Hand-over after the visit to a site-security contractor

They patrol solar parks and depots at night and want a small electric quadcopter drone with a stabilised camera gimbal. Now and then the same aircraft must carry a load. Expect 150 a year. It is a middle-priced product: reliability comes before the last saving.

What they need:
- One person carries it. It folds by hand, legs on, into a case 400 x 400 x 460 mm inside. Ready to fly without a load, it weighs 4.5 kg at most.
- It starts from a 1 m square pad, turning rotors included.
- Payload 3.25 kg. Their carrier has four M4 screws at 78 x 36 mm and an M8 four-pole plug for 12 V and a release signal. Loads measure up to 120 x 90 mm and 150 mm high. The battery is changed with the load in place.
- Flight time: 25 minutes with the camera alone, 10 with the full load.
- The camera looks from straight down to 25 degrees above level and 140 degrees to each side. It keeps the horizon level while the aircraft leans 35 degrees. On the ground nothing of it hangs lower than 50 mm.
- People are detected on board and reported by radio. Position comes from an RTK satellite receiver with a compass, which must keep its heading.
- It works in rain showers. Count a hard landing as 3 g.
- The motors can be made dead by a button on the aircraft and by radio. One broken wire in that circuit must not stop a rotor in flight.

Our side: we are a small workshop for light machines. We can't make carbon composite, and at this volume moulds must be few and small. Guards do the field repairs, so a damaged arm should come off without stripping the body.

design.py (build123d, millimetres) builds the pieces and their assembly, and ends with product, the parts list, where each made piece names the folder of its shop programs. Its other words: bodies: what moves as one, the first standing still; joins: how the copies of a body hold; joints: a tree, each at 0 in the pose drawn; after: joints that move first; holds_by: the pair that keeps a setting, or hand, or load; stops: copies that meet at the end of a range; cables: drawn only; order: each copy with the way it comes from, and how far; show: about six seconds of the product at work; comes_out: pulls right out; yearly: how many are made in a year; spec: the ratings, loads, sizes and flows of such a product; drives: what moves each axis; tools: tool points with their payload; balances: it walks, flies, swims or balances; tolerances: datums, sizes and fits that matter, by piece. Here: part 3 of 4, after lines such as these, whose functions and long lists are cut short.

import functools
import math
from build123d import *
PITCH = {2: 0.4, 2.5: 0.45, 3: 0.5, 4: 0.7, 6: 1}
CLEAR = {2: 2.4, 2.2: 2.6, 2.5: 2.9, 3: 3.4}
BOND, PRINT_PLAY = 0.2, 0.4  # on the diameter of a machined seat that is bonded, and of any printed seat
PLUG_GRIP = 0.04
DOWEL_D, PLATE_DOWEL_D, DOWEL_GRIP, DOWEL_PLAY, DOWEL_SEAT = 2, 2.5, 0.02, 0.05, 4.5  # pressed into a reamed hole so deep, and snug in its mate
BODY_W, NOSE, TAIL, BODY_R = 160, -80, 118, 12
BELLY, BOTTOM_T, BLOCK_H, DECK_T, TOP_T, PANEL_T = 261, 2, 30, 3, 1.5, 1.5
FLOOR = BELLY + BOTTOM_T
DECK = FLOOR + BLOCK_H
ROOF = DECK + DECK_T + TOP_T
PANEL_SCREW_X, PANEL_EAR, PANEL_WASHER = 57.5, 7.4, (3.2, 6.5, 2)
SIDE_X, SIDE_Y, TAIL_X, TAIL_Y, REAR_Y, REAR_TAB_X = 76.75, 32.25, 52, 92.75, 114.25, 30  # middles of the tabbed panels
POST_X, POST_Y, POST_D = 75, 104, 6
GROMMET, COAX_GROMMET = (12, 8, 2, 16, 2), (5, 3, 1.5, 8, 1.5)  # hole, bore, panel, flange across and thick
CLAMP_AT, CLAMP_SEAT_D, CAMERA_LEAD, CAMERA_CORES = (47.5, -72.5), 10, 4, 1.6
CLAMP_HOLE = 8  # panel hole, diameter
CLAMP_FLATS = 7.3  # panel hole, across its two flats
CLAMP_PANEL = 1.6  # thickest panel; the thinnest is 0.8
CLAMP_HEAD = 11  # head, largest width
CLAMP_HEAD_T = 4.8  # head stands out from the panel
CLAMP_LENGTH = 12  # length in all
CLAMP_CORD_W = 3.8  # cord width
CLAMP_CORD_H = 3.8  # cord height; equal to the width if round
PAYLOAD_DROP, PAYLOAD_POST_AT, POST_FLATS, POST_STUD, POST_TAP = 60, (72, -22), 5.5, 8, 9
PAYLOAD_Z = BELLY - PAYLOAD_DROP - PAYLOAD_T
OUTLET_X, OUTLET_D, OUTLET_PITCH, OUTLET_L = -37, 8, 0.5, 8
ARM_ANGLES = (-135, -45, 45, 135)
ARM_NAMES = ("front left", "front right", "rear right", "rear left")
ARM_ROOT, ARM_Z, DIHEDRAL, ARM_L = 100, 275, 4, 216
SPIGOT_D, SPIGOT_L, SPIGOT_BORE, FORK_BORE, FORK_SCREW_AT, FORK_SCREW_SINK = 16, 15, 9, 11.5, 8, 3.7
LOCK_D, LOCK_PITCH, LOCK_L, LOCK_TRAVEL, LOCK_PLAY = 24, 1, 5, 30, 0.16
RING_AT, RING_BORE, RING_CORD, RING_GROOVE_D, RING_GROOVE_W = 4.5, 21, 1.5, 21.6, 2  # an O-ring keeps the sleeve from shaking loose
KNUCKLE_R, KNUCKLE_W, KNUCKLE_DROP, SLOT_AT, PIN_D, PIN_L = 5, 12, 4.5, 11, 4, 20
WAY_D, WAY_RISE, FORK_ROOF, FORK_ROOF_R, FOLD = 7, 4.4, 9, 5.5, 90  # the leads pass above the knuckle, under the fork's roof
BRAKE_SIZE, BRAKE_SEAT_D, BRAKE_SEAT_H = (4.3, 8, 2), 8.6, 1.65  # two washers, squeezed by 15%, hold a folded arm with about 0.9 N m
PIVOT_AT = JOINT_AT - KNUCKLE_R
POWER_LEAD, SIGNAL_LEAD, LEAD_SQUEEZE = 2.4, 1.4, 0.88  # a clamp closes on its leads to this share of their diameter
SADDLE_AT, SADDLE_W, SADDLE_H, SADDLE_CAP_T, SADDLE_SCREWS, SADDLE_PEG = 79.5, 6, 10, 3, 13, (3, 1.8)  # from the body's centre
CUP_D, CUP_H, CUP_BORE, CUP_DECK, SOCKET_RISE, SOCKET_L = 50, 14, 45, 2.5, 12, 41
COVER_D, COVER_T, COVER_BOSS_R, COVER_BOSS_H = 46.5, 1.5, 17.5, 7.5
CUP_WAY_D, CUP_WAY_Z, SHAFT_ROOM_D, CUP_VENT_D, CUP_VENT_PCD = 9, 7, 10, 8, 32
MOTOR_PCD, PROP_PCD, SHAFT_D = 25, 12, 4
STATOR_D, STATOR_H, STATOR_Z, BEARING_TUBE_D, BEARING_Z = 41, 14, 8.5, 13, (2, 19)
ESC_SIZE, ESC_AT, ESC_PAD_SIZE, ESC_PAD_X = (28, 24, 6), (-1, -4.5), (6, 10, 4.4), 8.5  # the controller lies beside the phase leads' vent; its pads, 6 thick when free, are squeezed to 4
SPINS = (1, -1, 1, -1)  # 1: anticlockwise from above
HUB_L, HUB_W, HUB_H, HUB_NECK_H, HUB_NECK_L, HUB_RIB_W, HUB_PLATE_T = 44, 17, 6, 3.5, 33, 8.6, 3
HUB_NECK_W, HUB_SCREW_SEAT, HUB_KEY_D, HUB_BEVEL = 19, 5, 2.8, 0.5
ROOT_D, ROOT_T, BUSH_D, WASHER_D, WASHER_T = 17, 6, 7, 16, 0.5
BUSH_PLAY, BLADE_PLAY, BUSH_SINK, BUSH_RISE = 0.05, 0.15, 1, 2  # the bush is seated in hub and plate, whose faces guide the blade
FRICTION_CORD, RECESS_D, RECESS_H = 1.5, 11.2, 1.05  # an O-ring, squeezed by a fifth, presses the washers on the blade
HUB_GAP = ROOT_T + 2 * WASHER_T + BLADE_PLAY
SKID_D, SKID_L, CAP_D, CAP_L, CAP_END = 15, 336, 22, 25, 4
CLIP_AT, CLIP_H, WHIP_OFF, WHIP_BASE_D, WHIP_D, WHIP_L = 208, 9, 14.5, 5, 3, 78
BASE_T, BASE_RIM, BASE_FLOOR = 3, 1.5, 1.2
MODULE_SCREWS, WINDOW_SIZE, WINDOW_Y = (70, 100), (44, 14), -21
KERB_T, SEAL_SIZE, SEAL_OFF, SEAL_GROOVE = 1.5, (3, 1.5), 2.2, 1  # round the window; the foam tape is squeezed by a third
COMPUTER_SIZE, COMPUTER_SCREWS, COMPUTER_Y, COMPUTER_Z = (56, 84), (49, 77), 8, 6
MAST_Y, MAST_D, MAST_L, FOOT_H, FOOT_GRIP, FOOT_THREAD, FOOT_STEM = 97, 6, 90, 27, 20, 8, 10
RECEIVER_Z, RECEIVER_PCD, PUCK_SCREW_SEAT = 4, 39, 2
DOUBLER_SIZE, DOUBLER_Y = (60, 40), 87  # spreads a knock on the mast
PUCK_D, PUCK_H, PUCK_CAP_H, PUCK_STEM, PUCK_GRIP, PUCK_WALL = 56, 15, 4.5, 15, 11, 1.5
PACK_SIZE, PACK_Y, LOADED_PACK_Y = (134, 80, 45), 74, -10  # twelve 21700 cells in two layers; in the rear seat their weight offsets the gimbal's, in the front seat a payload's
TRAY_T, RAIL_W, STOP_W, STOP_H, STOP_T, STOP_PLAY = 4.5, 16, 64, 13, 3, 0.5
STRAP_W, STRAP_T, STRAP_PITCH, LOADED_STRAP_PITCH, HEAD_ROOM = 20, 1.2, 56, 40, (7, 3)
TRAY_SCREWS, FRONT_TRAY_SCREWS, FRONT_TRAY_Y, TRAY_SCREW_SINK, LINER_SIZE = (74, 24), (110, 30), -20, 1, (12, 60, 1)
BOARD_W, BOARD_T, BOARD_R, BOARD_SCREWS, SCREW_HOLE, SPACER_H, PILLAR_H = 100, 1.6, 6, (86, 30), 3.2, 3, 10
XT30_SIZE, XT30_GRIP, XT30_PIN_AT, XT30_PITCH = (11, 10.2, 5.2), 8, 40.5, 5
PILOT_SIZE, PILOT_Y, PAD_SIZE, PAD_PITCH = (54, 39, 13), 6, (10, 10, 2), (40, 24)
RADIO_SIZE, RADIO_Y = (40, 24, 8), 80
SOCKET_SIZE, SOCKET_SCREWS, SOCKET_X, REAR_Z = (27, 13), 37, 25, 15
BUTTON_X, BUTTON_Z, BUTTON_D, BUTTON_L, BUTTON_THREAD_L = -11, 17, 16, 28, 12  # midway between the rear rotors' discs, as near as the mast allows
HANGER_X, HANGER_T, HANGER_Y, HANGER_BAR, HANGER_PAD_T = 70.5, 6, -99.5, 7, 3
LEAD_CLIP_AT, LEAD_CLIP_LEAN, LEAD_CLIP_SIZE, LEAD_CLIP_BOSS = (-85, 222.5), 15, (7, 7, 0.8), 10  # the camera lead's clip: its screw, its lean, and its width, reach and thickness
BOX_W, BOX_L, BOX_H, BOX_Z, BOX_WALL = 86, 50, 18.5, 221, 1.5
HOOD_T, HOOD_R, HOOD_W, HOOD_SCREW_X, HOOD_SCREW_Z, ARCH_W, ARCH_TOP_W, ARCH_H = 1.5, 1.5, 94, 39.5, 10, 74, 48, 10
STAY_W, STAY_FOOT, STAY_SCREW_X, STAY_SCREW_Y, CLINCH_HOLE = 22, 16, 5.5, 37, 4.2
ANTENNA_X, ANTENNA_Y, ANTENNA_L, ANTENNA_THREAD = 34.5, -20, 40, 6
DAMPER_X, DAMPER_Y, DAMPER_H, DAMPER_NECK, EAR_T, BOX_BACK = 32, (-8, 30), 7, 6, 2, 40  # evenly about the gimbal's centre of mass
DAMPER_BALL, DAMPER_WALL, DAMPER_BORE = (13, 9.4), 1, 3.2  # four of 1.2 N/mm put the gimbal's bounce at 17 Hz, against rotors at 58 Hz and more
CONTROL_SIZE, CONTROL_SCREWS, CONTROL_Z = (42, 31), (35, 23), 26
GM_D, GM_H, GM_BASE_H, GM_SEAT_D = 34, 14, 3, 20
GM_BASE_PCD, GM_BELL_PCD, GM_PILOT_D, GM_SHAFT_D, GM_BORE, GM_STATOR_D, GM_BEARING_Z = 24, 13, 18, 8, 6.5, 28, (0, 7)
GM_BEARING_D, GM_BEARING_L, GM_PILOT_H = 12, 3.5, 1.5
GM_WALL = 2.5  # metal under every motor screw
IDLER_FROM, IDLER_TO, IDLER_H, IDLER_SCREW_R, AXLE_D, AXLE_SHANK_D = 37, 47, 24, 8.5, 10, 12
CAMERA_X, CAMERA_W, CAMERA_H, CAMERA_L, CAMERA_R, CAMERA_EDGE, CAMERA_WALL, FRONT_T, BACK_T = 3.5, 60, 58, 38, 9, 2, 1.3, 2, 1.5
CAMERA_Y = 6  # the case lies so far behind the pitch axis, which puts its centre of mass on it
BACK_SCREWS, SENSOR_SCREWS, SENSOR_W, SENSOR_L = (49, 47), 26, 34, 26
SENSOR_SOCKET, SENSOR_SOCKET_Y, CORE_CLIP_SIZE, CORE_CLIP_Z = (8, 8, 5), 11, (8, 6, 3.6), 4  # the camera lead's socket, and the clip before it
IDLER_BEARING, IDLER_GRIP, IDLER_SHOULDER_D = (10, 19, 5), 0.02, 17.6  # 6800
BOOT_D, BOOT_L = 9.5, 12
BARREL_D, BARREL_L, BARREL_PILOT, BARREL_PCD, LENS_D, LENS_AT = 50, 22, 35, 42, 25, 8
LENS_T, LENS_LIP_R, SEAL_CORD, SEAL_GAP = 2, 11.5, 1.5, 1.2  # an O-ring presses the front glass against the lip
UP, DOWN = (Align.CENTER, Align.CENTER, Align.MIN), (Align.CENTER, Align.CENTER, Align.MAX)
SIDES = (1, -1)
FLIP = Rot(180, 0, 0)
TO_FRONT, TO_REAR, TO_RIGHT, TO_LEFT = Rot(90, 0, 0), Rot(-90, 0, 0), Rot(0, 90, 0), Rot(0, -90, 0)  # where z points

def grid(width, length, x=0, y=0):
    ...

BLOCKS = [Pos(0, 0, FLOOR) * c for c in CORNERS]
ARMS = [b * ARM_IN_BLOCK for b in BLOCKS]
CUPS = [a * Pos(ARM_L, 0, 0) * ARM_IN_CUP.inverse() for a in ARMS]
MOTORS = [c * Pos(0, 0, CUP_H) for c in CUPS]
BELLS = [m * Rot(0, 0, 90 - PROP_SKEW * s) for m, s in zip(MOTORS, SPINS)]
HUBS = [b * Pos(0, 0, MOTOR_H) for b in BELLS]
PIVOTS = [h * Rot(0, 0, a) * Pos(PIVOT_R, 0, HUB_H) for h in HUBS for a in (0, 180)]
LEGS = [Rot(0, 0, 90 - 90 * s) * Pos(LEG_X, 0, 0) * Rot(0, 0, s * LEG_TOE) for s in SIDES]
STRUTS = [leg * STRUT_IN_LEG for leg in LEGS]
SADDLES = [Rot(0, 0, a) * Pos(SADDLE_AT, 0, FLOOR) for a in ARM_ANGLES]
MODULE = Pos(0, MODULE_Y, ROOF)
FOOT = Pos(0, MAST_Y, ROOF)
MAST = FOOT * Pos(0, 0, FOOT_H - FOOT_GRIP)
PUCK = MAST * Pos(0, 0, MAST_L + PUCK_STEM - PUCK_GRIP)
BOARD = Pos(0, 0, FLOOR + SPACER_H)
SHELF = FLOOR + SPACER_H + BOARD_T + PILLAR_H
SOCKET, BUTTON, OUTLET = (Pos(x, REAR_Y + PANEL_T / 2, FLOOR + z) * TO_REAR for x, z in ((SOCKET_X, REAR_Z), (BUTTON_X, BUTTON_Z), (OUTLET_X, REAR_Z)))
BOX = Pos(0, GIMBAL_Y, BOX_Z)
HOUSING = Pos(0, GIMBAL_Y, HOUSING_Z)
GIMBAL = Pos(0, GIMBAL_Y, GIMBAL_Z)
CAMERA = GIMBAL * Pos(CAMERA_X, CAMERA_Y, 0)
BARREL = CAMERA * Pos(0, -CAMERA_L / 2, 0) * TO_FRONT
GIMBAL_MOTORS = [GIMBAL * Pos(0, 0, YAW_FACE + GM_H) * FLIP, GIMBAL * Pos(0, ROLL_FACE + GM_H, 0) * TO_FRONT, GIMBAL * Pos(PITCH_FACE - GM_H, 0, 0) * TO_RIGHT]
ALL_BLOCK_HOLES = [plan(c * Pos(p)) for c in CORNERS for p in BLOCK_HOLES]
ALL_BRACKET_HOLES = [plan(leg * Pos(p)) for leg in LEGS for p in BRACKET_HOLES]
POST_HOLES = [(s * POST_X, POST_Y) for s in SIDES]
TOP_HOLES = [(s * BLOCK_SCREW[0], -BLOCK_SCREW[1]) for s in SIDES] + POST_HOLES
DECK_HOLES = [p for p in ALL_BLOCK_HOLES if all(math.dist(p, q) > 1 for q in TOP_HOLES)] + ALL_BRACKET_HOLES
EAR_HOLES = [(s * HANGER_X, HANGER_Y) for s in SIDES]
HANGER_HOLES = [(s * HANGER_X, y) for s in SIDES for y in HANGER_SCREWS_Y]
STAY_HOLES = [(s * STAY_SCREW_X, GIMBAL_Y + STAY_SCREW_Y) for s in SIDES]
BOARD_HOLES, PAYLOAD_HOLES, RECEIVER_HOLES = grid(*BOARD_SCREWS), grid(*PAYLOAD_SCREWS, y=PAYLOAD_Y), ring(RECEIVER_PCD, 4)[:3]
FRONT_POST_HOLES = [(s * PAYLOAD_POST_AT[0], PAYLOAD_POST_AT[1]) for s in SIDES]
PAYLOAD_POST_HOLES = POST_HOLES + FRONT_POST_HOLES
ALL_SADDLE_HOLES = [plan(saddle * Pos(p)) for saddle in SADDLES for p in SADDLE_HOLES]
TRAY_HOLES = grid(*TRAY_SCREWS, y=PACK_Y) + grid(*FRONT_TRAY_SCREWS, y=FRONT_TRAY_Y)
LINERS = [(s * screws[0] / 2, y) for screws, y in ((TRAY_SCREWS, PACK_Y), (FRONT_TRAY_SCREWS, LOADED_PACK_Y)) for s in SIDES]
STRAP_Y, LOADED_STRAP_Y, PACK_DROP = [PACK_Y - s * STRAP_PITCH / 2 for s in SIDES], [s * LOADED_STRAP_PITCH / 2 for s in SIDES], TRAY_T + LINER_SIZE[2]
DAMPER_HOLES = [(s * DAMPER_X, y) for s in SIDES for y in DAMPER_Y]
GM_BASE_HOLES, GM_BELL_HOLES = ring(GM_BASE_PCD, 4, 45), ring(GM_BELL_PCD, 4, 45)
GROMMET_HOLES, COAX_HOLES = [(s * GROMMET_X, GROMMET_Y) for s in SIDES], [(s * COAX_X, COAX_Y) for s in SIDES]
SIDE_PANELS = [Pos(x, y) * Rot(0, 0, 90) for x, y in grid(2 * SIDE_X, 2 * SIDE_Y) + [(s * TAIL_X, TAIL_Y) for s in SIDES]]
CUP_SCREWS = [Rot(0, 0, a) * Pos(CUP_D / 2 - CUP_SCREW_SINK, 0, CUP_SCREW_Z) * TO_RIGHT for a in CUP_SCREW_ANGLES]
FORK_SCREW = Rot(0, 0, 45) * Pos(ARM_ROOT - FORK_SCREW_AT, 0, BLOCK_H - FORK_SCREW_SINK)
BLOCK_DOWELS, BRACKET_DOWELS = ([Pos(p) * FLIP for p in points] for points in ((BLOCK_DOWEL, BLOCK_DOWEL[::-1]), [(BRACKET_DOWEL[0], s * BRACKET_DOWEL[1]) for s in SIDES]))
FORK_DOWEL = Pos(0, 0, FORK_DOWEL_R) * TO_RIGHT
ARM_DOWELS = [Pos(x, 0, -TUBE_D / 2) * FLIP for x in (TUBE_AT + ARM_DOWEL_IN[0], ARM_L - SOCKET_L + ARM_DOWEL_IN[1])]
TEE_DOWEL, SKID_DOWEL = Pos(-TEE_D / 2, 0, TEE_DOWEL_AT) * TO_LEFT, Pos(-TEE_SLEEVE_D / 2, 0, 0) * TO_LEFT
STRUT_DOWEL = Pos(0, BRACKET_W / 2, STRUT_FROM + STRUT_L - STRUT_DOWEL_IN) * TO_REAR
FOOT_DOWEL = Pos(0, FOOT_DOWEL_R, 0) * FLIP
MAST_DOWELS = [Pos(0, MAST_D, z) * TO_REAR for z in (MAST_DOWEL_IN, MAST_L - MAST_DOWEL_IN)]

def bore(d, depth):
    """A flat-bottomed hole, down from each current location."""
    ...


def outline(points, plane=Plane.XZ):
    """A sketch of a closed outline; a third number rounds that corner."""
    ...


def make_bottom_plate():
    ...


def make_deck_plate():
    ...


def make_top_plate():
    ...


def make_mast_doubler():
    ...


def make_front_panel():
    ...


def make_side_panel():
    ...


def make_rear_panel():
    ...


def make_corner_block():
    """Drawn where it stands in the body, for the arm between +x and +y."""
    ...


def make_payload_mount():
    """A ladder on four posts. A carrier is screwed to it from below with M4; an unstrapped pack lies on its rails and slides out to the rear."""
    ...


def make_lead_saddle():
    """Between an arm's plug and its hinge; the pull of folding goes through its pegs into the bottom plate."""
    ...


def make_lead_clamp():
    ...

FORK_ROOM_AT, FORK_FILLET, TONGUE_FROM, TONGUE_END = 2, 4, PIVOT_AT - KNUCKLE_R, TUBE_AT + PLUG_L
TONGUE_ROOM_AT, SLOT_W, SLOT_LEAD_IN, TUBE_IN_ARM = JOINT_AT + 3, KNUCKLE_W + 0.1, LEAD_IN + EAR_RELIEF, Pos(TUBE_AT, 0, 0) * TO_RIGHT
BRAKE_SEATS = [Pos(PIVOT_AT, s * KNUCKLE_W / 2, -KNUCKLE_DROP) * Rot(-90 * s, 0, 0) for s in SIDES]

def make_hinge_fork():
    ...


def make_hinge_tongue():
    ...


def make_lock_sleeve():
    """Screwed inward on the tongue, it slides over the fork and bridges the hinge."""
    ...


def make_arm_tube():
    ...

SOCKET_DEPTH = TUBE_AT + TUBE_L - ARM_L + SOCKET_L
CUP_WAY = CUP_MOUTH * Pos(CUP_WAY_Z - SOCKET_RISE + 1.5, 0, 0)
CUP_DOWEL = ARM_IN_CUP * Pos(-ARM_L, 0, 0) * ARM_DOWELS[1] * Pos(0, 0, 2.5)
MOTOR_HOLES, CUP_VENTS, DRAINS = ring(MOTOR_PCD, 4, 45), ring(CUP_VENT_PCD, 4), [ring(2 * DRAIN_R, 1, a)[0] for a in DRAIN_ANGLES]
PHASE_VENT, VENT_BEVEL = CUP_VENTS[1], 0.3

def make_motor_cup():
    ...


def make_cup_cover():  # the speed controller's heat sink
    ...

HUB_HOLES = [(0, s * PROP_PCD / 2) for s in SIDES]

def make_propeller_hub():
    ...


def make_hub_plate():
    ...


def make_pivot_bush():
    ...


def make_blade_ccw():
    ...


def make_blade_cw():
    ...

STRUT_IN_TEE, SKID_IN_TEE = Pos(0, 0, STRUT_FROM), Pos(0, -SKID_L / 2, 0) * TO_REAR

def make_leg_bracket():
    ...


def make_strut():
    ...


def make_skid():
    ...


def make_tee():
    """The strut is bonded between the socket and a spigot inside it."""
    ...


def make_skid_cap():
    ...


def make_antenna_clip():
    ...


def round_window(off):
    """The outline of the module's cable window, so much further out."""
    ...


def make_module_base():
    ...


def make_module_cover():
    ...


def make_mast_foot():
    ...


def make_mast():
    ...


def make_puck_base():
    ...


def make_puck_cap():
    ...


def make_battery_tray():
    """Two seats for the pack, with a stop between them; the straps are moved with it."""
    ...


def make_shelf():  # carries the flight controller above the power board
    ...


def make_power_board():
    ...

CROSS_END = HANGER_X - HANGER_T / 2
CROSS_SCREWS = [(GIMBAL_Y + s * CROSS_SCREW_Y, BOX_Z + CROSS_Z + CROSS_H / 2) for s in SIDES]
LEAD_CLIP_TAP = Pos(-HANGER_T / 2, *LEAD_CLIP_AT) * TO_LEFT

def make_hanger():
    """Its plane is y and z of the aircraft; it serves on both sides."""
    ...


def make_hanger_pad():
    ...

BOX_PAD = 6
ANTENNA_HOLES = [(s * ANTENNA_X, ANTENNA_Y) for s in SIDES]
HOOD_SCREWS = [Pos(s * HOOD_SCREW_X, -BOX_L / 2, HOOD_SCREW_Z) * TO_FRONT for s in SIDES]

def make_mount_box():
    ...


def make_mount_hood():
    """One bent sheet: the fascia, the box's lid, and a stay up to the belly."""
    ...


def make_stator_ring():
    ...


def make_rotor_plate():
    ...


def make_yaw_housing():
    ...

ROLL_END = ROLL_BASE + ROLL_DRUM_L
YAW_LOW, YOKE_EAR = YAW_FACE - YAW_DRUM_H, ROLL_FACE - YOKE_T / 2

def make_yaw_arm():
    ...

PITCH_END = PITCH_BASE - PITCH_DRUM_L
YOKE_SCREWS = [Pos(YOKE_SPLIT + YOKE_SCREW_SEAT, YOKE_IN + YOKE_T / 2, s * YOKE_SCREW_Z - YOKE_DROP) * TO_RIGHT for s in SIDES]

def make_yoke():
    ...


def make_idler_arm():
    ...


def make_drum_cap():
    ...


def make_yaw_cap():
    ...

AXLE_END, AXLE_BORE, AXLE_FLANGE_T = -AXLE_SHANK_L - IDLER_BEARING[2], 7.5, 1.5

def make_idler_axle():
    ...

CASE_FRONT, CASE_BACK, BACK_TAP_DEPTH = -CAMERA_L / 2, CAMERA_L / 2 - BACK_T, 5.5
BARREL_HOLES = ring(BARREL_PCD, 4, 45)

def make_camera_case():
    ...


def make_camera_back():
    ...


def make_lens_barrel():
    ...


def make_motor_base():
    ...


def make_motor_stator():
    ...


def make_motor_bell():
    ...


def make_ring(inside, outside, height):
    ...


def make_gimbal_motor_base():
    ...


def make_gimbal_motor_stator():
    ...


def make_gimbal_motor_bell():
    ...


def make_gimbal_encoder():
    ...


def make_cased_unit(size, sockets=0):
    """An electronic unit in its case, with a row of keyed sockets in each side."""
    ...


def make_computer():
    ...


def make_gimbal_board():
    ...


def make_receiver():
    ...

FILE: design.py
def make_camera_module():
    nose = CASE_BACK - CASE_FRONT + LENS_AT - SEAL_GAP
    with BuildPart() as module:
        with BuildSketch():
            RectangleRounded(SENSOR_W, SENSOR_W, 3)
        extrude(amount=SENSOR_L)
        Cylinder(14, nose - 2, align=UP)
        Cylinder(LENS_D / 2 - 0.1, nose, align=UP)
        with Locations((SENSOR_W / 2 - 12, SENSOR_W / 2, SENSOR_SOCKET_Y)):
            Box(SENSOR_SOCKET[0], SENSOR_SOCKET[2], SENSOR_SOCKET[1], align=(Align.CENTER, Align.MIN, Align.CENTER))
        with Locations((0, 0, nose)):
            Cone(4, 10, 3, align=DOWN, mode=Mode.SUBTRACT)
        with Locations(*[Pos(p) * FLIP for p in grid(SENSOR_SCREWS, SENSOR_SCREWS)]):
            bore(2, 5.5)
    return module.part


def make_front_glass():  # flat: the zoom lens is the camera module's own
    with BuildPart() as glass:
        Cylinder(LENS_D / 2, LENS_T, align=UP)
    return glass.part


def make_o_ring(inside, cord):
    with BuildPart() as seal:
        Torus((inside + cord) / 2, cord / 2)
    return seal.part


def make_antenna():
    with BuildPart() as antenna:
        revolve(outline([(0, BOX_PAD), (ANTENNA_THREAD / 2, BOX_PAD), (ANTENNA_THREAD / 2, 0), (4, 0), (4, -2), (2.7, -3), (2.5, 4 - ANTENNA_L), (0, 4 - ANTENNA_L)]))
        with Locations((0, 0, 3.8 - ANTENNA_L)):
            Sphere(3.8)
    return antenna.part

def make_whip():
    with BuildPart() as whip:
        revolve(outline([(0, CLIP_H + 2), (3.3, CLIP_H + 2), (3.3, CLIP_H), (WHIP_BASE_D / 2, CLIP_H), (WHIP_BASE_D / 2, -1), (WHIP_D / 2, -4), (WHIP_D / 2, -WHIP_L, 1), (0, -WHIP_L)]))
    return whip.part


def make_damper():
    neck, low, high, (wide, tall) = DAMPER_NECK / 2, -BOX_WALL, DAMPER_H + EAR_T, DAMPER_BALL
    stem = [(0, low - 1.3), (neck + 0.3, low - 1.3), (neck + 1.2, low), (neck, low), (neck, high), (neck + 1.2, high), (neck + 0.3, high + 1.3), (0, high + 1.3)]
    with BuildPart() as damper:
        revolve(outline(stem))
        for wall, mode in ((0, Mode.ADD), (DAMPER_WALL, Mode.SUBTRACT)):
            with BuildSketch(Plane.XZ), Locations((0, DAMPER_H / 2)):
                Ellipse(wide / 2 - wall, tall / 2 - wall)
                Rectangle(wide, DAMPER_H - 2 * wall, align=(Align.MIN, Align.CENTER), mode=Mode.INTERSECT)
            revolve(mode=mode)
        Hole(DAMPER_BORE / 2)
    return damper.part


def make_window_seal():
    with BuildPart() as seal:
        extrude(round_window(SEAL_OFF + SEAL_SIZE[0]) - round_window(SEAL_OFF), -SEAL_SIZE[1])
    return seal.part


def make_payload_post():
    with BuildPart() as post:
        with BuildSketch():
            RegularPolygon(POST_FLATS / 2, 6, major_radius=False, rotation=30)
        extrude(amount=-PAYLOAD_DROP)
        Cylinder(1.5, POST_STUD, align=UP)
        with Locations(Pos(0, 0, -PAYLOAD_DROP) * FLIP):
            bore(3, POST_TAP)
    return post.part


LEAD_CLIP_EYE = (LEAD_CLIP_SIZE[1], CAMERA_LEAD * LEAD_SQUEEZE / 2 + LEAD_CLIP_SIZE[2])


def make_lead_clip():  # its two tabs screwed together
    width, reach, thick = LEAD_CLIP_SIZE
    with BuildPart() as clip:
        with BuildSketch(Plane.XZ):
            with Locations((-width / 2, 0)):
                Rectangle(reach + width / 2, 2 * thick, align=Align.MIN)
            with Locations(LEAD_CLIP_EYE):
                Circle(LEAD_CLIP_EYE[1] + 0.01)
                Circle(LEAD_CLIP_EYE[1] - thick, mode=Mode.SUBTRACT)
            Rectangle(4 * reach, reach, align=(Align.CENTER, Align.MAX), mode=Mode.SUBTRACT)
        extrude(amount=width / 2, both=True)
        fillet(clip.edges().filter_by(Axis.Z).group_by(Axis.X)[0], 3)
        Hole(CLEAR[3] / 2)
    return clip.part


def make_core_clip():
    length, width, height = CORE_CLIP_SIZE
    with BuildPart() as clip:
        Box(length, width, 1, align=UP)
        Box(CAMERA_CORES + 2, width, height, align=UP)
        with Locations((0, 0, height / 2)):
            Cylinder(CAMERA_CORES * LEAD_SQUEEZE / 2, width, rotation=(90, 0, 0), mode=Mode.SUBTRACT)
            Box(CAMERA_CORES / 2, width, height, align=UP, mode=Mode.SUBTRACT)
    return clip.part


def make_grommet(hole, inside, panel, across, flange):
    r, rim, top = hole / 2, across / 2, panel + flange
    with BuildPart() as grommet:
        revolve(outline([(inside / 2, -flange), (rim, -flange, flange / 2), (rim, 0), (r, 0), (r, panel), (rim, panel), (rim, top, flange / 2), (inside / 2, top)]))
    return grommet.part


def make_sleeve_grommet(hole, wall=0.6, lip=1):
    r = (hole - BOND) / 2
    with BuildPart() as grommet:
        revolve(outline([(r - wall, -4, wall - 0.2), (r, -4), (r, 0), (r + lip, 0), (r + lip, 1), (r - wall, 1, 0.8)]))
    return grommet.part


def make_clamp_bushing():
    tail, corner = CLAMP_LENGTH - CLAMP_HEAD_T, min(CLAMP_CORD_W, CLAMP_CORD_H) / 2 - 0.01
    with BuildPart() as bushing:
        Cylinder(CLAMP_HOLE / 2 - 0.1, CLAMP_PANEL + 0.1, align=(Align.CENTER, Align.CENTER, Align.MAX))
        with Locations((0, 0, -tail)):
            Cone(CLAMP_HOLE / 2 - 0.9, CLAMP_HOLE / 2 + 0.5, tail - CLAMP_PANEL - 0.1, align=(Align.CENTER, Align.CENTER, Align.MIN))  # snaps behind the panel
        Box(2 * CLAMP_HOLE, CLAMP_FLATS - 0.2, 2 * CLAMP_LENGTH, mode=Mode.INTERSECT)
        with BuildSketch():
            Circle(CLAMP_HEAD / 2)
            Rectangle(CLAMP_HEAD, CLAMP_FLATS + 2.4, mode=Mode.INTERSECT)
        extrude(amount=CLAMP_HEAD_T)
        fillet(bushing.faces().sort_by(Axis.Z)[-1].edges(), 0.8)
        with BuildSketch(Plane.XY.offset(-tail)):
            RectangleRounded(CLAMP_CORD_W, CLAMP_CORD_H, corner)
        extrude(amount=CLAMP_LENGTH, mode=Mode.SUBTRACT)
        for y, z in ((0.5, -tail), (-0.5, -0.35 * tail), (0.5, 0.4 * CLAMP_HEAD_T)):
            with BuildSketch(Plane.XY.offset(z)):
                with Locations((0, y)):
                    RectangleRounded(CLAMP_CORD_W, CLAMP_CORD_H, corner)
            extrude(amount=0.4 * tail, mode=Mode.SUBTRACT)  # what stays between are the ridges that bend and grip the cord
        with Locations((0, 0, -tail)):
            Box(2 * CLAMP_HOLE, 0.3, tail, align=(Align.CENTER, Align.CENTER, Align.MIN), mode=Mode.SUBTRACT)  # split between the halves
        with Locations((0, 0, 0)):
            Box(CLAMP_HEAD, 0.3, CLAMP_HEAD_T, align=(Align.MAX, Align.CENTER, Align.MIN), mode=Mode.SUBTRACT)  # the other side of the head is the hinge
    return bushing.part


def make_cable_boot():
    """Ribbed rubber, which grips the end of the camera lead's sleeve; the cores run loose through it and through its tail, which lines the axle."""
    r, stem, tail = CAMERA_LEAD / 2, AXLE_BORE / 2 + 0.2, AXLE_END - AXLE_FLANGE_T
    with BuildPart() as boot:
        revolve(outline([(r, -7), (r + 0.7, -8), (r + 0.7, tail), (stem - 0.4, tail), (stem - 0.4, -7), (stem, -6), (stem, 0), (BOOT_D / 2, 0), (r + 0.8, BOOT_L), (r, BOOT_L)]))
        for z in range(3, BOOT_L - 1, 2):
            with BuildSketch(Plane.XY.offset(z)):
                Circle(BOOT_D / 2)
                Circle(r + 0.5 + 0.12 * (BOOT_L - z), mode=Mode.SUBTRACT)
            extrude(amount=0.8, mode=Mode.SUBTRACT)
    return boot.part


def make_carrier_socket():
    with BuildPart() as socket:
        revolve(outline([(0, -2), (3, -2), (3, -9), (4.5, -9), (4.5, -2), (5.5, -2), (5.5, 0), (OUTLET_D / 2, 0), (OUTLET_D / 2, OUTLET_L), (0, OUTLET_L)]))
    return socket.part


def make_cable_tie():  # drawn tight round the leads, its tail cut off
    with BuildPart() as tie:
        add(make_ring(4.2, 6.2, 2.5))
        with Locations((0, -2.1, 0)):
            Box(4.6, 3.6, 4.6, align=(Align.CENTER, Align.MAX, Align.MIN))
        with Locations((0, -3.6, 1)):
            Box(4.6, 1.1, 2.7, align=(Align.CENTER, Align.MAX, Align.MIN), mode=Mode.SUBTRACT)
    return tie.part


def make_battery():
    with BuildPart() as pack:
        Box(*PACK_SIZE, align=DOWN)
        fillet(pack.edges(), 3)
    return pack.part


def make_strap():
    high = PACK_SIZE[2] + PACK_DROP - STRAP_T - 0.3
    with BuildPart() as strap:
        with BuildSketch(Plane.XZ), Locations((0, -STRAP_T - 0.3 - high / 2)):
            RectangleRounded(PACK_SIZE[0] + 2 * STRAP_T, high + 2 * STRAP_T, STRAP_T + 0.3)
            RectangleRounded(PACK_SIZE[0], high, 0.3, mode=Mode.SUBTRACT)
        extrude(amount=STRAP_W / 2, both=True)
    return strap.part


def make_socket():
    with BuildPart() as socket:
        with BuildSketch(Plane.XY.offset(-12)):
            RectangleRounded(*SOCKET_SIZE, 2)
        extrude(amount=14)
        with BuildSketch(Plane.XY.offset(-PANEL_T)):
            RectangleRounded(SOCKET_SCREWS + 8, SOCKET_SIZE[1] + 4, 4)
            with GridLocations(SOCKET_SCREWS, 0, 2, 1):
                Circle(1.5, mode=Mode.SUBTRACT)
        extrude(amount=-4.5)
        with BuildSketch(Plane.XY.offset(2)):
            RectangleRounded(SOCKET_SIZE[0] - 2, SOCKET_SIZE[1] - 2, 1)
        extrude(amount=-10, mode=Mode.SUBTRACT)
    return socket.part


def make_plug():
    with BuildPart() as plug:
        with BuildSketch(Plane.XY.offset(2)):
            RectangleRounded(SOCKET_SIZE[0] - 2 + PLUG_GRIP, SOCKET_SIZE[1] - 2 + PLUG_GRIP, 1)
        extrude(amount=-10)
        with BuildSketch(Plane.XY.offset(2)):
            RectangleRounded(*SOCKET_SIZE, 2)
        extrude(amount=13)
    return plug.part


def make_arm_socket():
    length, width, height = XT30_SIZE
    with BuildPart() as socket:
        Box(length, width, height, align=(Align.MAX, Align.CENTER, Align.MIN))
        with Locations((0, 0, 0.7)):
            Box(XT30_GRIP - 2, width - 1.4, height - 1.4, align=(Align.MAX, Align.CENTER, Align.MIN), mode=Mode.SUBTRACT)
    return socket.part


def make_arm_plug():
    length, width, height = XT30_SIZE
    with BuildPart() as plug:
        Box(XT30_GRIP, width, height, align=(Align.MIN, Align.CENTER, Align.MIN))
        with Locations((0, 0, 0.7)):
            Box(XT30_GRIP - 2, width - 1.4 + PLUG_GRIP, height - 1.4, align=(Align.MAX, Align.CENTER, Align.MIN))
    return plug.part


def make_block(size):
    with BuildPart() as block:
        Box(*size, align=UP)
    return block.part


def make_clinch_nut():
    with BuildPart() as nut:
        revolve(outline([(1.5, -0.9), (CLINCH_HOLE / 2, -0.9), (CLINCH_HOLE / 2, 0), (3.15, 0), (3.15, 1.5), (1.5, 1.5)]))
    return nut.part


BUTTON_TABS = grid(7, 4) + [(0, s * 5) for s in SIDES]  # two poles and the lamp


def make_button_body():
    r, cap = BUTTON_D / 2, BUTTON_D / 2 - 2.45
    with BuildPart() as body:
        revolve(outline([(0, -BUTTON_L), (r - 1, -BUTTON_L), (r - 1, -BUTTON_THREAD_L), (r, -BUTTON_THREAD_L), (r, 0), (r + 1, 0), (r + 1, 1), (r + 0.5, 1.5), (cap, 1.5), (cap, -3.2), (0, -3.2)]))
        with Locations(*[(x, y, -BUTTON_L) for x, y in BUTTON_TABS]):
            Box(0.5, 2.2, 5, align=DOWN)  # solder tabs
    return body.part


def make_button():
    r = BUTTON_D / 2 - 2.5
    with BuildPart() as button:
        revolve(outline([(0, -1.7), (r, -1.7), (r, 1.8, 0.4), (0, 1.8)]))
    return button.part


def make_nut(d, flats, height):
    with BuildPart() as nut:
        with BuildSketch():
            RegularPolygon(flats / 2, 6, major_radius=False)
            Circle(d / 2, mode=Mode.SUBTRACT)
        extrude(amount=height)
    return nut.part


def make_lock_nut():
    with BuildPart() as nut:
        add(make_nut(3, 5.5, 2.4))
        add(make_ring(3, 5, 4))
    return nut.part


def make_pin(d, length):
    with BuildPart() as pin:
        Cylinder(d / 2, length, align=UP)
        chamfer(pin.edges().filter_by(GeomType.CIRCLE), d / 10)
    return pin.part


HEADS = {"ISO7380": {3: (5.7, 1.65, 2)}, "ISO4762": {2: (3.8, 2, 1.5), 2.5: (4.5, 2.5, 2), 3: (5.5, 3, 2.5)}, "ISO10642": {3: (6.72, 1.86, 2)}, "TAPPING": {2.2: (4.2, 1.8, 1.5), 2.9: (5.5, 2.4, 2)}}  # across, high, key


@functools.cache
def make_screw(name):
    kind, size = name.split()
    d, length = (float(v) for v in size.lstrip("M").split("x"))
    across, high, key = HEADS[kind][d]
    r, top = across / 2, 0 if kind == "ISO10642" else high
    head = {"ISO7380": [(d / 2, 0), (r, 0), (r, 0.3), (r - 0.7, high - 0.4, 1.5), (key * 0.62, high)], "ISO4762": [(d / 2, 0), (r, 0), (r, high, 0.2)],
            "ISO10642": [(d / 2, -high), (r, 0)], "TAPPING": [(d / 2, 0), (r, 0), (r, high, high / 2)]}[kind]
    tip = [(0.2, -length), (d / 2, 0.8 * d - length)] if kind == "TAPPING" else [(0.4 * d, -length), (d / 2, 0.1 * d - length)]
    with BuildPart() as screw:
        revolve(outline([(0, -length), *tip, *head, (0, top)]))
        with BuildSketch(Plane.XY.offset(top)):
            RegularPolygon(key / 2, 6, major_radius=False)
        extrude(amount=-0.6 * high, mode=Mode.SUBTRACT)
    return screw.part


# ---------------------------------------------------------------- Assembly

MOTOR_BEARINGS = [m * Pos(0, 0, z) for m in MOTORS for z in BEARING_Z]
GIMBAL_BEARINGS = [m * Pos(0, 0, z) for m in GIMBAL_MOTORS for z in GM_BEARING_Z]
BLADES = [p * Pos(0, 0, WASHER_T + ROOT_T / 2) for p in PIVOTS]
CLIPS = [s * Pos(0, 0, CLIP_AT) for s in STRUTS]
WHIPS = [c * Pos(-WHIP_OFF, 0, 0) for c in CLIPS]
SKID_CAPS = [s * Rot(90 * e, 0, 0) * Pos(0, 0, -SKID_L / 2 - CAP_END) for s in STRUTS for e in SIDES]
ARM_SOCKETS = [Rot(0, 0, a) * Pos(BOARD_W / 2, 0, FLOOR + SPACER_H + BOARD_T) for a in ARM_ANGLES]
PILOT_AT = Pos(0, PILOT_Y, SHELF + PANEL_T + PAD_SIZE[2])
COMPUTER = MODULE * Pos(0, COMPUTER_Y, COMPUTER_Z)
BACK = CAMERA * Pos(0, CASE_BACK, 0) * TO_REAR
IDLER = GIMBAL * Pos(IDLER_TO, 0, 0) * TO_RIGHT
IDLER_SEAT = CAMERA * Pos(CAMERA_W / 2 - IDLER_BEARING[2], -CAMERA_Y, 0) * TO_RIGHT
BRACKETS = [leg * Pos(0, 0, FLOOR) for leg in LEGS]
LEAD_CLIP = Pos(HANGER_X, 0, 0) * LEAD_CLIP_TAP * Rot(0, 0, 90 - LEAD_CLIP_LEAN)
CORE_CLIP = BACK * FLIP * Pos(SENSOR_W / 2, CORE_CLIP_Z, SENSOR_SOCKET_Y) * TO_RIGHT
DRUM_CAPS = [GIMBAL * Pos(0, ROLL_END, 0) * TO_REAR, GIMBAL * Pos(PITCH_END, 0, 0) * TO_LEFT]
ON_EDGE = Pos(0, PANEL_T / 2, FLOOR) * TO_FRONT
PANEL_WASHERS = [Pos(s * PANEL_SCREW_X, NOSE, ARM_Z) * TO_FRONT for s in SIDES]


def down_at(points, z, frame=Location()):
    return [frame * Pos(x, y, z) for x, y in points]


def up_at(points, z, frame=Location()):
    return [p * FLIP for p in down_at(points, z, frame)]


SCREWS = {  # standard, finish, places; each screw into metal is set with medium threadlocker, which isn't drawn
    "Belly screw": ("ISO7380 M3x6", "blackened steel", up_at(ALL_BLOCK_HOLES + ALL_BRACKET_HOLES, BELLY)),
    "Payload screw": ("ISO7380 M3x12", "blackened steel", up_at(PAYLOAD_POST_HOLES, PAYLOAD_Z)),
    "Floor screw": ("ISO7380 M3x6", "blackened steel", down_at(HANGER_HOLES + STAY_HOLES, FLOOR)),
    "Tray screw": ("ISO10642 M3x10", "blackened steel", up_at(TRAY_HOLES, BELLY - TRAY_T + TRAY_SCREW_SINK + 0.09)),
    "Deck screw": ("ISO10642 M3x8", "blackened steel", down_at(DECK_HOLES, DECK + DECK_T - 0.09)),
    "Ear screw": ("ISO7380 M3x8", "blackened steel", down_at(EAR_HOLES, DECK + DECK_T)),
    "Top screw": ("ISO7380 M3x10", "blackened steel", down_at(TOP_HOLES, ROOF)),
    "Fork screw": ("ISO4762 M3x10", "blackened steel", [b * FORK_SCREW for b in BLOCKS]),
    "Panel screw": ("ISO7380 M3x8", "stainless steel", [p * Pos(0, 0, PANEL_WASHER[2]) for p in PANEL_WASHERS]),
    "Socket screw": ("ISO7380 M3x6", "stainless steel", down_at([(s * SOCKET_SCREWS / 2, 0) for s in SIDES], 0, SOCKET)),
    "Board screw": ("ISO7380 M3x10", "blackened steel", up_at(BOARD_HOLES, BELLY)),
    "Clamp screw": ("TAPPING 2.2x9.5", "zinc steel", down_at(ALL_SADDLE_HOLES, FLOOR + SADDLE_H + SADDLE_CAP_T)),
    "Shelf screw": ("ISO7380 M3x6", "stainless steel", down_at(BOARD_HOLES, SHELF + PANEL_T)),
    "Motor screw": ("ISO7380 M3x6", "stainless steel", [p for m in MOTORS for p in up_at(MOTOR_HOLES, -CUP_DECK, m)]),
    "Cup screw": ("ISO7380 M3x6", "stainless steel", [c * s for c in CUPS for s in CUP_SCREWS]),
    "Hub screw": ("ISO7380 M3x10", "blackened steel", [p for h in HUBS for p in down_at(HUB_HOLES, HUB_SCREW_SEAT, h)]),
    "Pivot screw": ("ISO7380 M3x16", "stainless steel", [p * Pos(0, 0, HUB_GAP + HUB_PLATE_T) for p in PIVOTS]),
    "Module screw": ("TAPPING 2.9x13", "zinc steel", up_at(grid(*MODULE_SCREWS), -TOP_T, MODULE)),
    "Computer screw": ("TAPPING 2.2x6.5", "zinc steel", down_at(grid(*COMPUTER_SCREWS), BOARD_T, COMPUTER)),
    "Puck screw": ("TAPPING 2.2x9.5", "stainless steel", up_at(RECEIVER_HOLES, PUCK_SCREW_SEAT, PUCK)),
    "Cross screw": ("ISO7380 M3x14", "blackened steel", [Pos(s * (CROSS_END + HANGER_T + HANGER_PAD_T), y, z) * Rot(0, 90 * s, 0) for s in SIDES for y, z in CROSS_SCREWS]),
    "Clip screw": ("ISO7380 M3x6", "blackened steel", [LEAD_CLIP * Pos(0, 0, 2 * LEAD_CLIP_SIZE[2])]),
    "Hood screw": ("ISO7380 M3x6", "stainless steel", [BOX * s * Pos(0, 0, HOOD_T) for s in HOOD_SCREWS]),
    "Control screw": ("TAPPING 2.2x6.5", "zinc steel", down_at(grid(*CONTROL_SCREWS), CONTROL_Z + BOARD_T, HOUSING)),
    "Stator screw": ("ISO4762 M2.5x5", "blackened steel", [p for m in GIMBAL_MOTORS for p in up_at(GM_BASE_HOLES, -GM_WALL, m)]),
    "Rotor screw": ("ISO4762 M2.5x5", "blackened steel", [p for m in GIMBAL_MOTORS for p in down_at(GM_BELL_HOLES, GM_H + GM_WALL, m)]),
    "Yoke screw": ("TAPPING 2.2x9.5", "blackened steel", [GIMBAL * s for s in YOKE_SCREWS]),
    "Axle screw": ("TAPPING 2.2x6.5", "blackened steel", down_at([(0, s * IDLER_SCREW_R) for s in SIDES], AXLE_FLANGE_T, IDLER)),
    "Barrel screw": ("TAPPING 2.2x6.5", "zinc steel", up_at(BARREL_HOLES, -FRONT_T, BARREL)),
    "Camera screw": ("ISO4762 M2x6", "blackened steel", down_at(grid(SENSOR_SCREWS, SENSOR_SCREWS) + grid(*BACK_SCREWS), BACK_T, BACK)),
}
DOWELS = {  # diameter, length, and the places of their outer ends
    "Plate dowel": (PLATE_DOWEL_D, 6, [a * p * Pos(0, 0, BOTTOM_T) for frames, holes in ((BLOCKS, BLOCK_DOWELS), (BRACKETS, BRACKET_DOWELS)) for a in frames for p in holes]),
    "Fork dowel": (DOWEL_D, 6, [a * FORK_DOWEL * Pos(0, 0, 2) for a in ARMS]),
    "Tongue dowel": (DOWEL_D, 4, [a * ARM_DOWELS[0] for a in ARMS]),
    "Cup dowel": (DOWEL_D, 4, [c * CUP_DOWEL for c in CUPS]),
    "Strut dowel": (DOWEL_D, 4, [s * STRUT_DOWEL for s in STRUTS]),
    "Tee dowel": (DOWEL_D, 6, [s * TEE_DOWEL for s in STRUTS]),
    "Skid dowel": (DOWEL_D, 4, [s * SKID_DOWEL for s in STRUTS]),
    "Foot dowel": (DOWEL_D, 6, [FOOT * FOOT_DOWEL * Pos(0, 0, 3)]),
    "Mast dowel": (DOWEL_D, 4, [MAST * p for p in MAST_DOWELS]),
}


def each(places, piece):
    return [place * piece for place in places]


def screws(name):
    return each(SCREWS[name][2], make_screw(SCREWS[name][0]))


def dowels(name):
    d, length, places = DOWELS[name]
    return each([p * Pos(0, 0, -length) for p in places], make_pin(d, length))


if __name__ == "__main__":
    assembly = Compound(children=[
        Pos(0, 0, BELLY) * make_bottom_plate(),  # Bottom plate-1
        Pos(0, 0, DECK) * make_deck_plate(),  # Deck plate-1
        Pos(0, 0, DECK + DECK_T) * make_top_plate(),  # Top plate-1
        Pos(0, DOUBLER_Y, DECK) * make_mast_doubler(),  # Mast doubler-1
        Pos(0, NOSE + PANEL_T / 2, 0) * ON_EDGE * make_front_panel(),  # Front panel-1
        *each(PANEL_WASHERS, make_ring(*PANEL_WASHER)),  # Panel washer
        *each([p * ON_EDGE for p in SIDE_PANELS], make_side_panel()),  # Side panel
        Pos(0, REAR_Y, 0) * ON_EDGE * make_rear_panel(),  # Rear panel-1
        *each(BLOCKS, make_corner_block()),  # Corner block
        *each(down_at(POST_HOLES, FLOOR), make_ring(3, POST_D, BLOCK_H)),  # Tail post
        *each(down_at(GROMMET_HOLES, BELLY), make_grommet(*GROMMET)),  # Grommet
        *each(down_at(GROMMET_HOLES, FLOOR + GROMMET[4]), make_cable_tie()),  # Cable tie
        *each(down_at(COAX_HOLES, BELLY), make_grommet(*COAX_GROMMET)),  # Coax grommet
        Pos(*CLAMP_AT, BELLY) * FLIP * make_clamp_bushing(),  # Strain relief-1
        *each(down_at(PAYLOAD_POST_HOLES, BELLY), make_payload_post()),  # Payload post
        *each(down_at(FRONT_POST_HOLES, FLOOR), make_lock_nut()),  # Post nut
        Pos(0, 0, PAYLOAD_Z) * make_payload_mount(),  # Payload mount-1
        OUTLET * FLIP * make_carrier_socket(),  # Carrier socket-1
        OUTLET * FLIP * Pos(0, 0, PANEL_T) * make_nut(OUTLET_D, 10, 2.5),  # Carrier nut-1
        *each(SADDLES, make_lead_saddle()),  # Lead saddle
        *each([s * Pos(0, 0, SADDLE_H) for s in SADDLES], make_lead_clamp()),  # Lead clamp
        *each(ARMS, make_hinge_fork()),  # Hinge fork
        *each([a * Pos(FORK_ROOM_AT, 0, 0) * TO_RIGHT for a in ARMS], make_sleeve_grommet(SPIGOT_BORE)),  # Fork grommet
        *each(ARMS, make_hinge_tongue()),  # Hinge tongue
        *each([a * Pos(TONGUE_ROOM_AT, 0, WAY_RISE) * TO_RIGHT for a in ARMS], make_sleeve_grommet(WAY_D)),  # Tongue grommet
        *each([a * s * Pos(0, 0, -BRAKE_SEAT_H) for a in ARMS for s in BRAKE_SEATS], make_ring(*BRAKE_SIZE)),  # Friction washer
        *each([a * Pos(PIVOT_AT, -PIN_L / 2, -KNUCKLE_DROP) * TO_REAR for a in ARMS], make_pin(PIN_D, PIN_L)),  # Hinge pin
        *each([a * Pos(RING_AT, 0, 0) * TO_RIGHT for a in ARMS], make_o_ring(RING_BORE, RING_CORD)),  # Sleeve ring
        *each(ARMS, make_lock_sleeve()),  # Lock sleeve
        *each([a * TUBE_IN_ARM for a in ARMS], make_arm_tube()),  # Arm tube
        *each(CUPS, make_motor_cup()),  # Motor cup
        *each([c * CUP_WAY * Pos(0, 0, -SOCKET_DEPTH) for c in CUPS], make_sleeve_grommet(CUP_WAY_D)),  # Pod grommet
        *each(CUPS, make_cup_cover()),  # Cup cover
        *each([c * Pos(*PHASE_VENT, CUP_H - CUP_DECK) * FLIP for c in CUPS], make_sleeve_grommet(CUP_VENT_D)),  # Vent grommet
        *each([c * Pos(s * ESC_PAD_X, 0, CUP_H - CUP_DECK) * FLIP for c in CUPS for s in SIDES], make_block(ESC_PAD_SIZE)),  # Controller pad
        *each([c * Pos(*ESC_AT, COVER_T) for c in CUPS], make_cased_unit(ESC_SIZE)),  # Speed controller
        *each(MOTORS, make_motor_base()),  # Motor base

        *each([m * Pos(0, 0, STATOR_Z) for m in MOTORS], make_motor_stator()),  # Motor stator
        *each(MOTOR_BEARINGS, make_ring(5.7, 9, 4)),  # Motor bearing outer
        *each(MOTOR_BEARINGS, make_ring(SHAFT_D, 5.6, 4)),  # Motor bearing inner
        *each([b * Pos(0, 0, BEARING_Z[0] - 0.6) for b in BELLS], make_ring(SHAFT_D, 5.6, 0.6)),  # Motor circlip
        *each(BELLS, make_motor_bell()),  # Motor bell
        *each(HUBS, make_propeller_hub()),  # Propeller hub
        *each([h * Pos(0, 0, HUB_H + HUB_GAP) for h in HUBS], make_hub_plate()),  # Hub plate
        *each([p * Pos(0, 0, -BUSH_SINK) for p in PIVOTS], make_pivot_bush()),  # Pivot bush
        *each([p * Pos(0, 0, z) for p in PIVOTS for z in (0, WASHER_T + ROOT_T)], make_ring(BUSH_D + 0.1, WASHER_D, WASHER_T)),  # Blade washer
        *each([p * Pos(0, 0, HUB_GAP + (RECESS_H - BLADE_PLAY) / 2) for p in PIVOTS], make_o_ring(BUSH_D, FRICTION_CORD)),  # Friction ring
        *each([b for k, b in enumerate(BLADES) if SPINS[k // 2] > 0], make_blade_ccw()),  # Blade CCW
        *each([b for k, b in enumerate(BLADES) if SPINS[k // 2] < 0], make_blade_cw()),  # Blade CW
        *each(BRACKETS, make_leg_bracket()),  # Leg bracket
        *each([s * STRUT_IN_TEE for s in STRUTS], make_strut()),  # Strut
        *each(STRUTS, make_tee()),  # Tee
        *each([s * SKID_IN_TEE for s in STRUTS], make_skid()),  # Skid
        *each(SKID_CAPS, make_skid_cap()),  # Skid cap
        *each(CLIPS, make_antenna_clip()),  # Antenna clip
        *each(WHIPS, make_whip()),  # Whip antenna
        MODULE * make_module_base(),  # Module base-1
        MODULE * Pos(0, 0, SEAL_GROOVE) * make_window_seal(),  # Window seal-1
        MODULE * Pos(0, 0, BASE_T) * make_module_cover(),  # Module cover-1
        COMPUTER * make_computer(),  # Computer-1
        FOOT * make_mast_foot(),  # Mast foot-1
        Pos(0, MAST_Y, DECK) * FLIP * make_nut(FOOT_THREAD, 13, 4),  # Mast nut-1
        MAST * make_mast(),  # Mast-1
        PUCK * make_puck_base(),  # Puck base-1
        PUCK * Pos(0, 0, RECEIVER_Z) * make_receiver(),  # Satellite receiver-1
        PUCK * Pos(0, 0, PUCK_H - PUCK_CAP_H) * make_puck_cap(),  # Puck cap-1
        *each(down_at(BOARD_HOLES, FLOOR), make_ring(3.2, POST_D, SPACER_H)),  # Board spacer
        BOARD * make_power_board(),  # Power board-1
        *each(ARM_SOCKETS, make_arm_socket()),  # Arm socket
        *each(ARM_SOCKETS, make_arm_plug()),  # Arm plug
        *each(down_at(BOARD_HOLES, SHELF - PILLAR_H), make_ring(3, POST_D, PILLAR_H)),  # Shelf pillar
        Pos(0, 0, SHELF) * make_shelf(),  # Shelf-1
        *each(down_at(grid(*PAD_PITCH), -PAD_SIZE[2], PILOT_AT), make_block(PAD_SIZE)),  # Gel pad
        PILOT_AT * make_cased_unit(PILOT_SIZE, 4),  # Flight controller-1
        Pos(0, RADIO_Y, FLOOR) * make_cased_unit(RADIO_SIZE, 2),  # Radio-1
        SOCKET * make_socket(),  # Battery socket-1
        SOCKET * make_plug(),  # Battery plug-1
        BUTTON * make_button_body(),  # Safety switch-1
        BUTTON * make_button(),  # Safety button-1
        BUTTON * Pos(0, 0, -PANEL_T) * FLIP * make_nut(BUTTON_D, 19, 3),  # Switch nut-1
        Pos(0, 0, BELLY) * make_battery_tray(),  # Battery tray-1
        *each(down_at(TRAY_HOLES, FLOOR), make_lock_nut()),  # Tray nut
        *each(down_at(LINERS, BELLY - PACK_DROP), make_block(LINER_SIZE)),  # Tray liner
        Pos(0, PACK_Y, BELLY - PACK_DROP) * make_battery(),  # Battery-1
        *each([Pos(0, y, BELLY) for y in STRAP_Y], make_strap()),  # Battery strap
        *each([Pos(s * HANGER_X, 0, 0) for s in SIDES], make_hanger()),  # Hanger
        *each([Pos(s * (CROSS_END + HANGER_T + HANGER_PAD_T / 2), 0, 0) for s in SIDES], make_hanger_pad()),  # Hanger pad
        LEAD_CLIP * make_lead_clip(),  # Lead clip-1
        BOX * make_mount_box(),  # Mount box-1
        BOX * make_mount_hood(),  # Mount hood-1
        *each(up_at(STAY_HOLES, BELLY - HOOD_T), make_clinch_nut()),  # Clinch nut
        *each(down_at(ANTENNA_HOLES, 0, BOX), make_antenna()),  # Video antenna
        *each(down_at(DAMPER_HOLES, BOX_WALL, BOX), make_damper()),  # Damper
        HOUSING * make_yaw_housing(),  # Yaw housing-1
        HOUSING * Pos(0, 0, CONTROL_Z) * make_gimbal_board(),  # Gimbal board-1
        *each(GIMBAL_MOTORS, make_gimbal_motor_base()),  # Gimbal motor base
        *each([m * Pos(0, 0, GM_BASE_H + 1.5) for m in GIMBAL_MOTORS], make_gimbal_motor_stator()),  # Gimbal motor stator
        *each([m * Pos(0, 0, -1) for m in GIMBAL_MOTORS], make_gimbal_encoder()),  # Gimbal encoder
        *each(GIMBAL_BEARINGS, make_ring(GM_SHAFT_D + 1.3, GM_BEARING_D, GM_BEARING_L)),  # Gimbal bearing outer
        *each(GIMBAL_BEARINGS, make_ring(GM_SHAFT_D, GM_SHAFT_D + 1.2, GM_BEARING_L)),  # Gimbal bearing inner
        *each(GIMBAL_MOTORS, make_gimbal_motor_bell()),  # Gimbal motor bell
        *each([m * Pos(0, 0, GM_H + GM_PILOT_H) for m in GIMBAL_MOTORS], make_sleeve_grommet(GM_BORE, 0.4, 0.7)),  # Shaft grommet
        *each([m * FLIP for m in GIMBAL_MOTORS], make_stator_ring()),  # Stator ring
        *each([m * Pos(0, 0, GM_H) for m in GIMBAL_MOTORS[:2]], make_rotor_plate()),  # Rotor plate
        GIMBAL * make_yaw_arm(),  # Yaw arm-1
        GIMBAL * Pos(0, 0, YAW_LOW) * FLIP * make_yaw_cap(),  # Yaw cap-1
        *each(DRUM_CAPS, make_drum_cap()),  # Drum cap
        GIMBAL * make_yoke(),  # Yoke-1
        GIMBAL * make_idler_arm(),  # Idler arm-1
        IDLER * make_idler_axle(),  # Idler axle-1
        IDLER * Pos(0, 0, AXLE_FLANGE_T) * make_cable_boot(),  # Cable boot-1
        IDLER_SEAT * make_ring(AXLE_D, 12.9, IDLER_BEARING[2]),  # Idler bearing inner-1
        IDLER_SEAT * make_ring(13, *IDLER_BEARING[1:]),  # Idler bearing outer-1
        CAMERA * make_camera_case(),  # Camera case-1
        BACK * make_camera_back(),  # Camera back-1
        BACK * FLIP * make_camera_module(),  # Camera module-1
        CORE_CLIP * make_core_clip(),  # Core clip-1
        BARREL * make_lens_barrel(),  # Lens barrel-1
        BARREL * Pos(0, 0, LENS_AT) * make_front_glass(),  # Front glass-1
        BARREL * Pos(0, 0, LENS_AT - SEAL_GAP / 2) * make_o_ring(LENS_D - 2 * SEAL_CORD, SEAL_CORD),  # Lens seal-1
        *screws("Belly screw"),  # Belly screw
        *screws("Payload screw"),  # Payload screw
        *screws("Floor screw"),  # Floor screw
        *screws("Tray screw"),  # Tray screw
        *screws("Deck screw"),  # Deck screw
        *screws("Ear screw"),  # Ear screw
        *screws("Top screw"),  # Top screw
        *screws("Fork screw"),  # Fork screw
        *screws("Panel screw"),  # Panel screw
        *screws("Socket screw"),  # Socket screw
        *screws("Board screw"),  # Board screw
        *screws("Clamp screw"),  # Clamp screw
        *screws("Shelf screw"),  # Shelf screw
        *screws("Motor screw"),  # Motor screw
        *screws("Cup screw"),  # Cup screw
        *screws("Hub screw"),  # Hub screw
        *screws("Pivot screw"),  # Pivot screw
        *screws("Module screw"),  # Module screw
        *screws("Computer screw"),  # Computer screw
        *screws("Puck screw"),  # Puck screw
        *screws("Cross screw"),  # Cross screw
        *screws("Clip screw"),  # Clip screw
        *screws("Hood screw"),  # Hood screw
        *screws("Control screw"),  # Control screw
        *screws("Stator screw"),  # Stator screw
        *screws("Rotor screw"),  # Rotor screw
        *screws("Yoke screw"),  # Yoke screw
        *screws("Axle screw"),  # Axle screw
        *screws("Barrel screw"),  # Barrel screw
        *screws("Camera screw"),  # Camera screw
        *dowels("Plate dowel"),  # Plate dowel
        *dowels("Fork dowel"),  # Fork dowel
        *dowels("Tongue dowel"),  # Tongue dowel
        *dowels("Cup dowel"),  # Cup dowel
        *dowels("Strut dowel"),  # Strut dowel
        *dowels("Tee dowel"),  # Tee dowel
        *dowels("Skid dowel"),  # Skid dowel
        *dowels("Foot dowel"),  # Foot dowel
        *dowels("Mast dowel"),  # Mast dowel
    ])


# ---------------------------------------------------------------- Product


def at(place, *point):
    return [round(v, 3) for v in (place * Pos(*point) if point else place).position]


def way(place, *direction):
    return [round(v, 5) for v in ((place * Pos(*direction)).position - place.position).normalized()]


def some(name, k=0, count=1):
    """The copies of a piece that belong to the k-th of its sub-assemblies."""
    return [f"{name}-{k * count + i + 1}" for i in range(count)]


def put(copies, direction=None, travel=20, **more):
    return {"put": [copies] if isinstance(copies, str) else copies, **({"from": list(direction), "travel": travel} if direction else {}), **more}


def drive_in(name, first=0, count=None, travel=18):
    """Steps for screws or dowels, each along its own axis."""
    places, steps = (SCREWS | DOWELS)[name][-1], {}
    for i in range(first, first + count if count else len(places)):
        steps.setdefault(tuple(v + 0 for v in way(places[i], 0, 0, 1)), []).append(f"{name}-{i + 1}")
    return [put(copies, direction, travel) for direction, copies in steps.items()]


def group(name, steps, direction, travel):
    return [{"group": name, "steps": steps}, put("@" + name, direction, travel)]


def thread(d, start, end, male=False, pitch=None):
    return {"male": male, "d": d, "pitch": pitch or PITCH[d], "from": list(start), "to": list(end)}


def threads(d, points, z0, z1):
    return [thread(d, (x, y, z0), (x, y, z1)) for x, y in points]


def made(folder, material, finish, **more):
    return {"folder": folder, "material": material, "finish": finish, **more}


def bought(name, material, finish, grams, **more):
    return {"bought": name, "material": material, "finish": finish, "grams": grams, **more}


def lead(d, finish, *corners):
    """A cable through corners (body, point), bent round each of them at a little over three diameters."""
    points = [Vector(p) for _, p in corners]
    ways = [(b - a).normalized() for a, b in zip(points, points[1:])]
    through = [(corners[0][0], points[0], ways[0])]
    for k in range(1, len(points) - 1):
        room = [(points[k] - points[k + s]).length * (0.48 if 0 < k + s < len(points) - 1 else 0.96) for s in SIDES]
        back = min(*room, max(5 * d * math.tan(math.radians(ways[k - 1].get_angle(ways[k])) / 2), d))
        through += [(corners[k][0], points[k] - ways[k - 1] * back, ways[k - 1]), (corners[k][0], points[k] + ways[k] * back, ways[k])]
    through.append((corners[-1][0], points[-1], ways[-1]))
    return {"d": d, "finish": finish, "through": [[body, [round(v, 2) for v in p], [round(v, 4) for v in w]] for body, p, w in through]}


def on(body, place, *points):
    return [(body, at(place, *p)) for p in points]


def fixed(*points):
    return [("frame", p) for p in points]


X, Y, Z, FORWARD, LEFT, BELOW = (1, 0, 0), (0, 1, 0), (0, 0, 1), (0, -1, 0), (-1, 0, 0), (0, 0, -1)
CARBON, ALU, NYLON = ("phenolic laminate", "#2e2e2e plastic"), ("aluminium 6061-T6", "black anodised"), ("PA12", "#262626 plastic")
MOTOR = "brushless outrunner motor 4114, 380 KV, 6S, 20 A, 25 A and 550 W at most, shaft 4"
GIMBAL_MOTOR = "brushless gimbal motor 2805, 8 ohms, 0.05 N m an amp, 1 A and 2 A at most, hollow shaft with 6.5 bore, with magnetic encoder"
SWITCH = "latching safety push button, M16, two poles that open when pressed, 36 V 2 A, with red ring lamp"
CARRIER_SOCKET = "panel socket M8, 4 poles, 30 V 4 A, IP67"
ARM_BODIES, LOCK_BODIES, ROTOR_BODIES = ([f"{what} {n}" for n in ARM_NAMES] for what in ("arm", "lock", "rotor"))
BLADE_BODIES = [f"blade {n} {i}" for n in ARM_NAMES for i in "ab"]
BLADE_COPIES = [f"Blade {'CCW' if SPINS[k // 2] > 0 else 'CW'}-{k // 4 * 2 + k % 2 + 1}" for k in range(8)]
GIMBAL_BODIES = ("frame", "yaw link", "roll link", "camera")
UNLOCKED = 360 * LOCK_TRAVEL / LOCK_PITCH


def motor_fixed(k):
    return some("Motor base", k) + some("Motor stator", k) + some("Motor bearing outer", k, 2)


def motor_moving(k):
    return some("Motor bell", k) + some("Motor bearing inner", k, 2) + some("Motor circlip", k)


def gimbal_fixed(k):
    return some("Gimbal motor base", k) + some("Gimbal motor stator", k) + some("Gimbal encoder", k) + some("Gimbal bearing outer", k, 2)


def gimbal_moving(k):
    return some("Gimbal motor bell", k) + some("Gimbal bearing inner", k, 2)


def block_steps(k):
    return group(f"block {k + 1}", [put(some("Corner block", k)), *drive_in("Plate dowel", 2 * k, 2), *drive_in("Fork dowel", k, 1)], Z, 20)
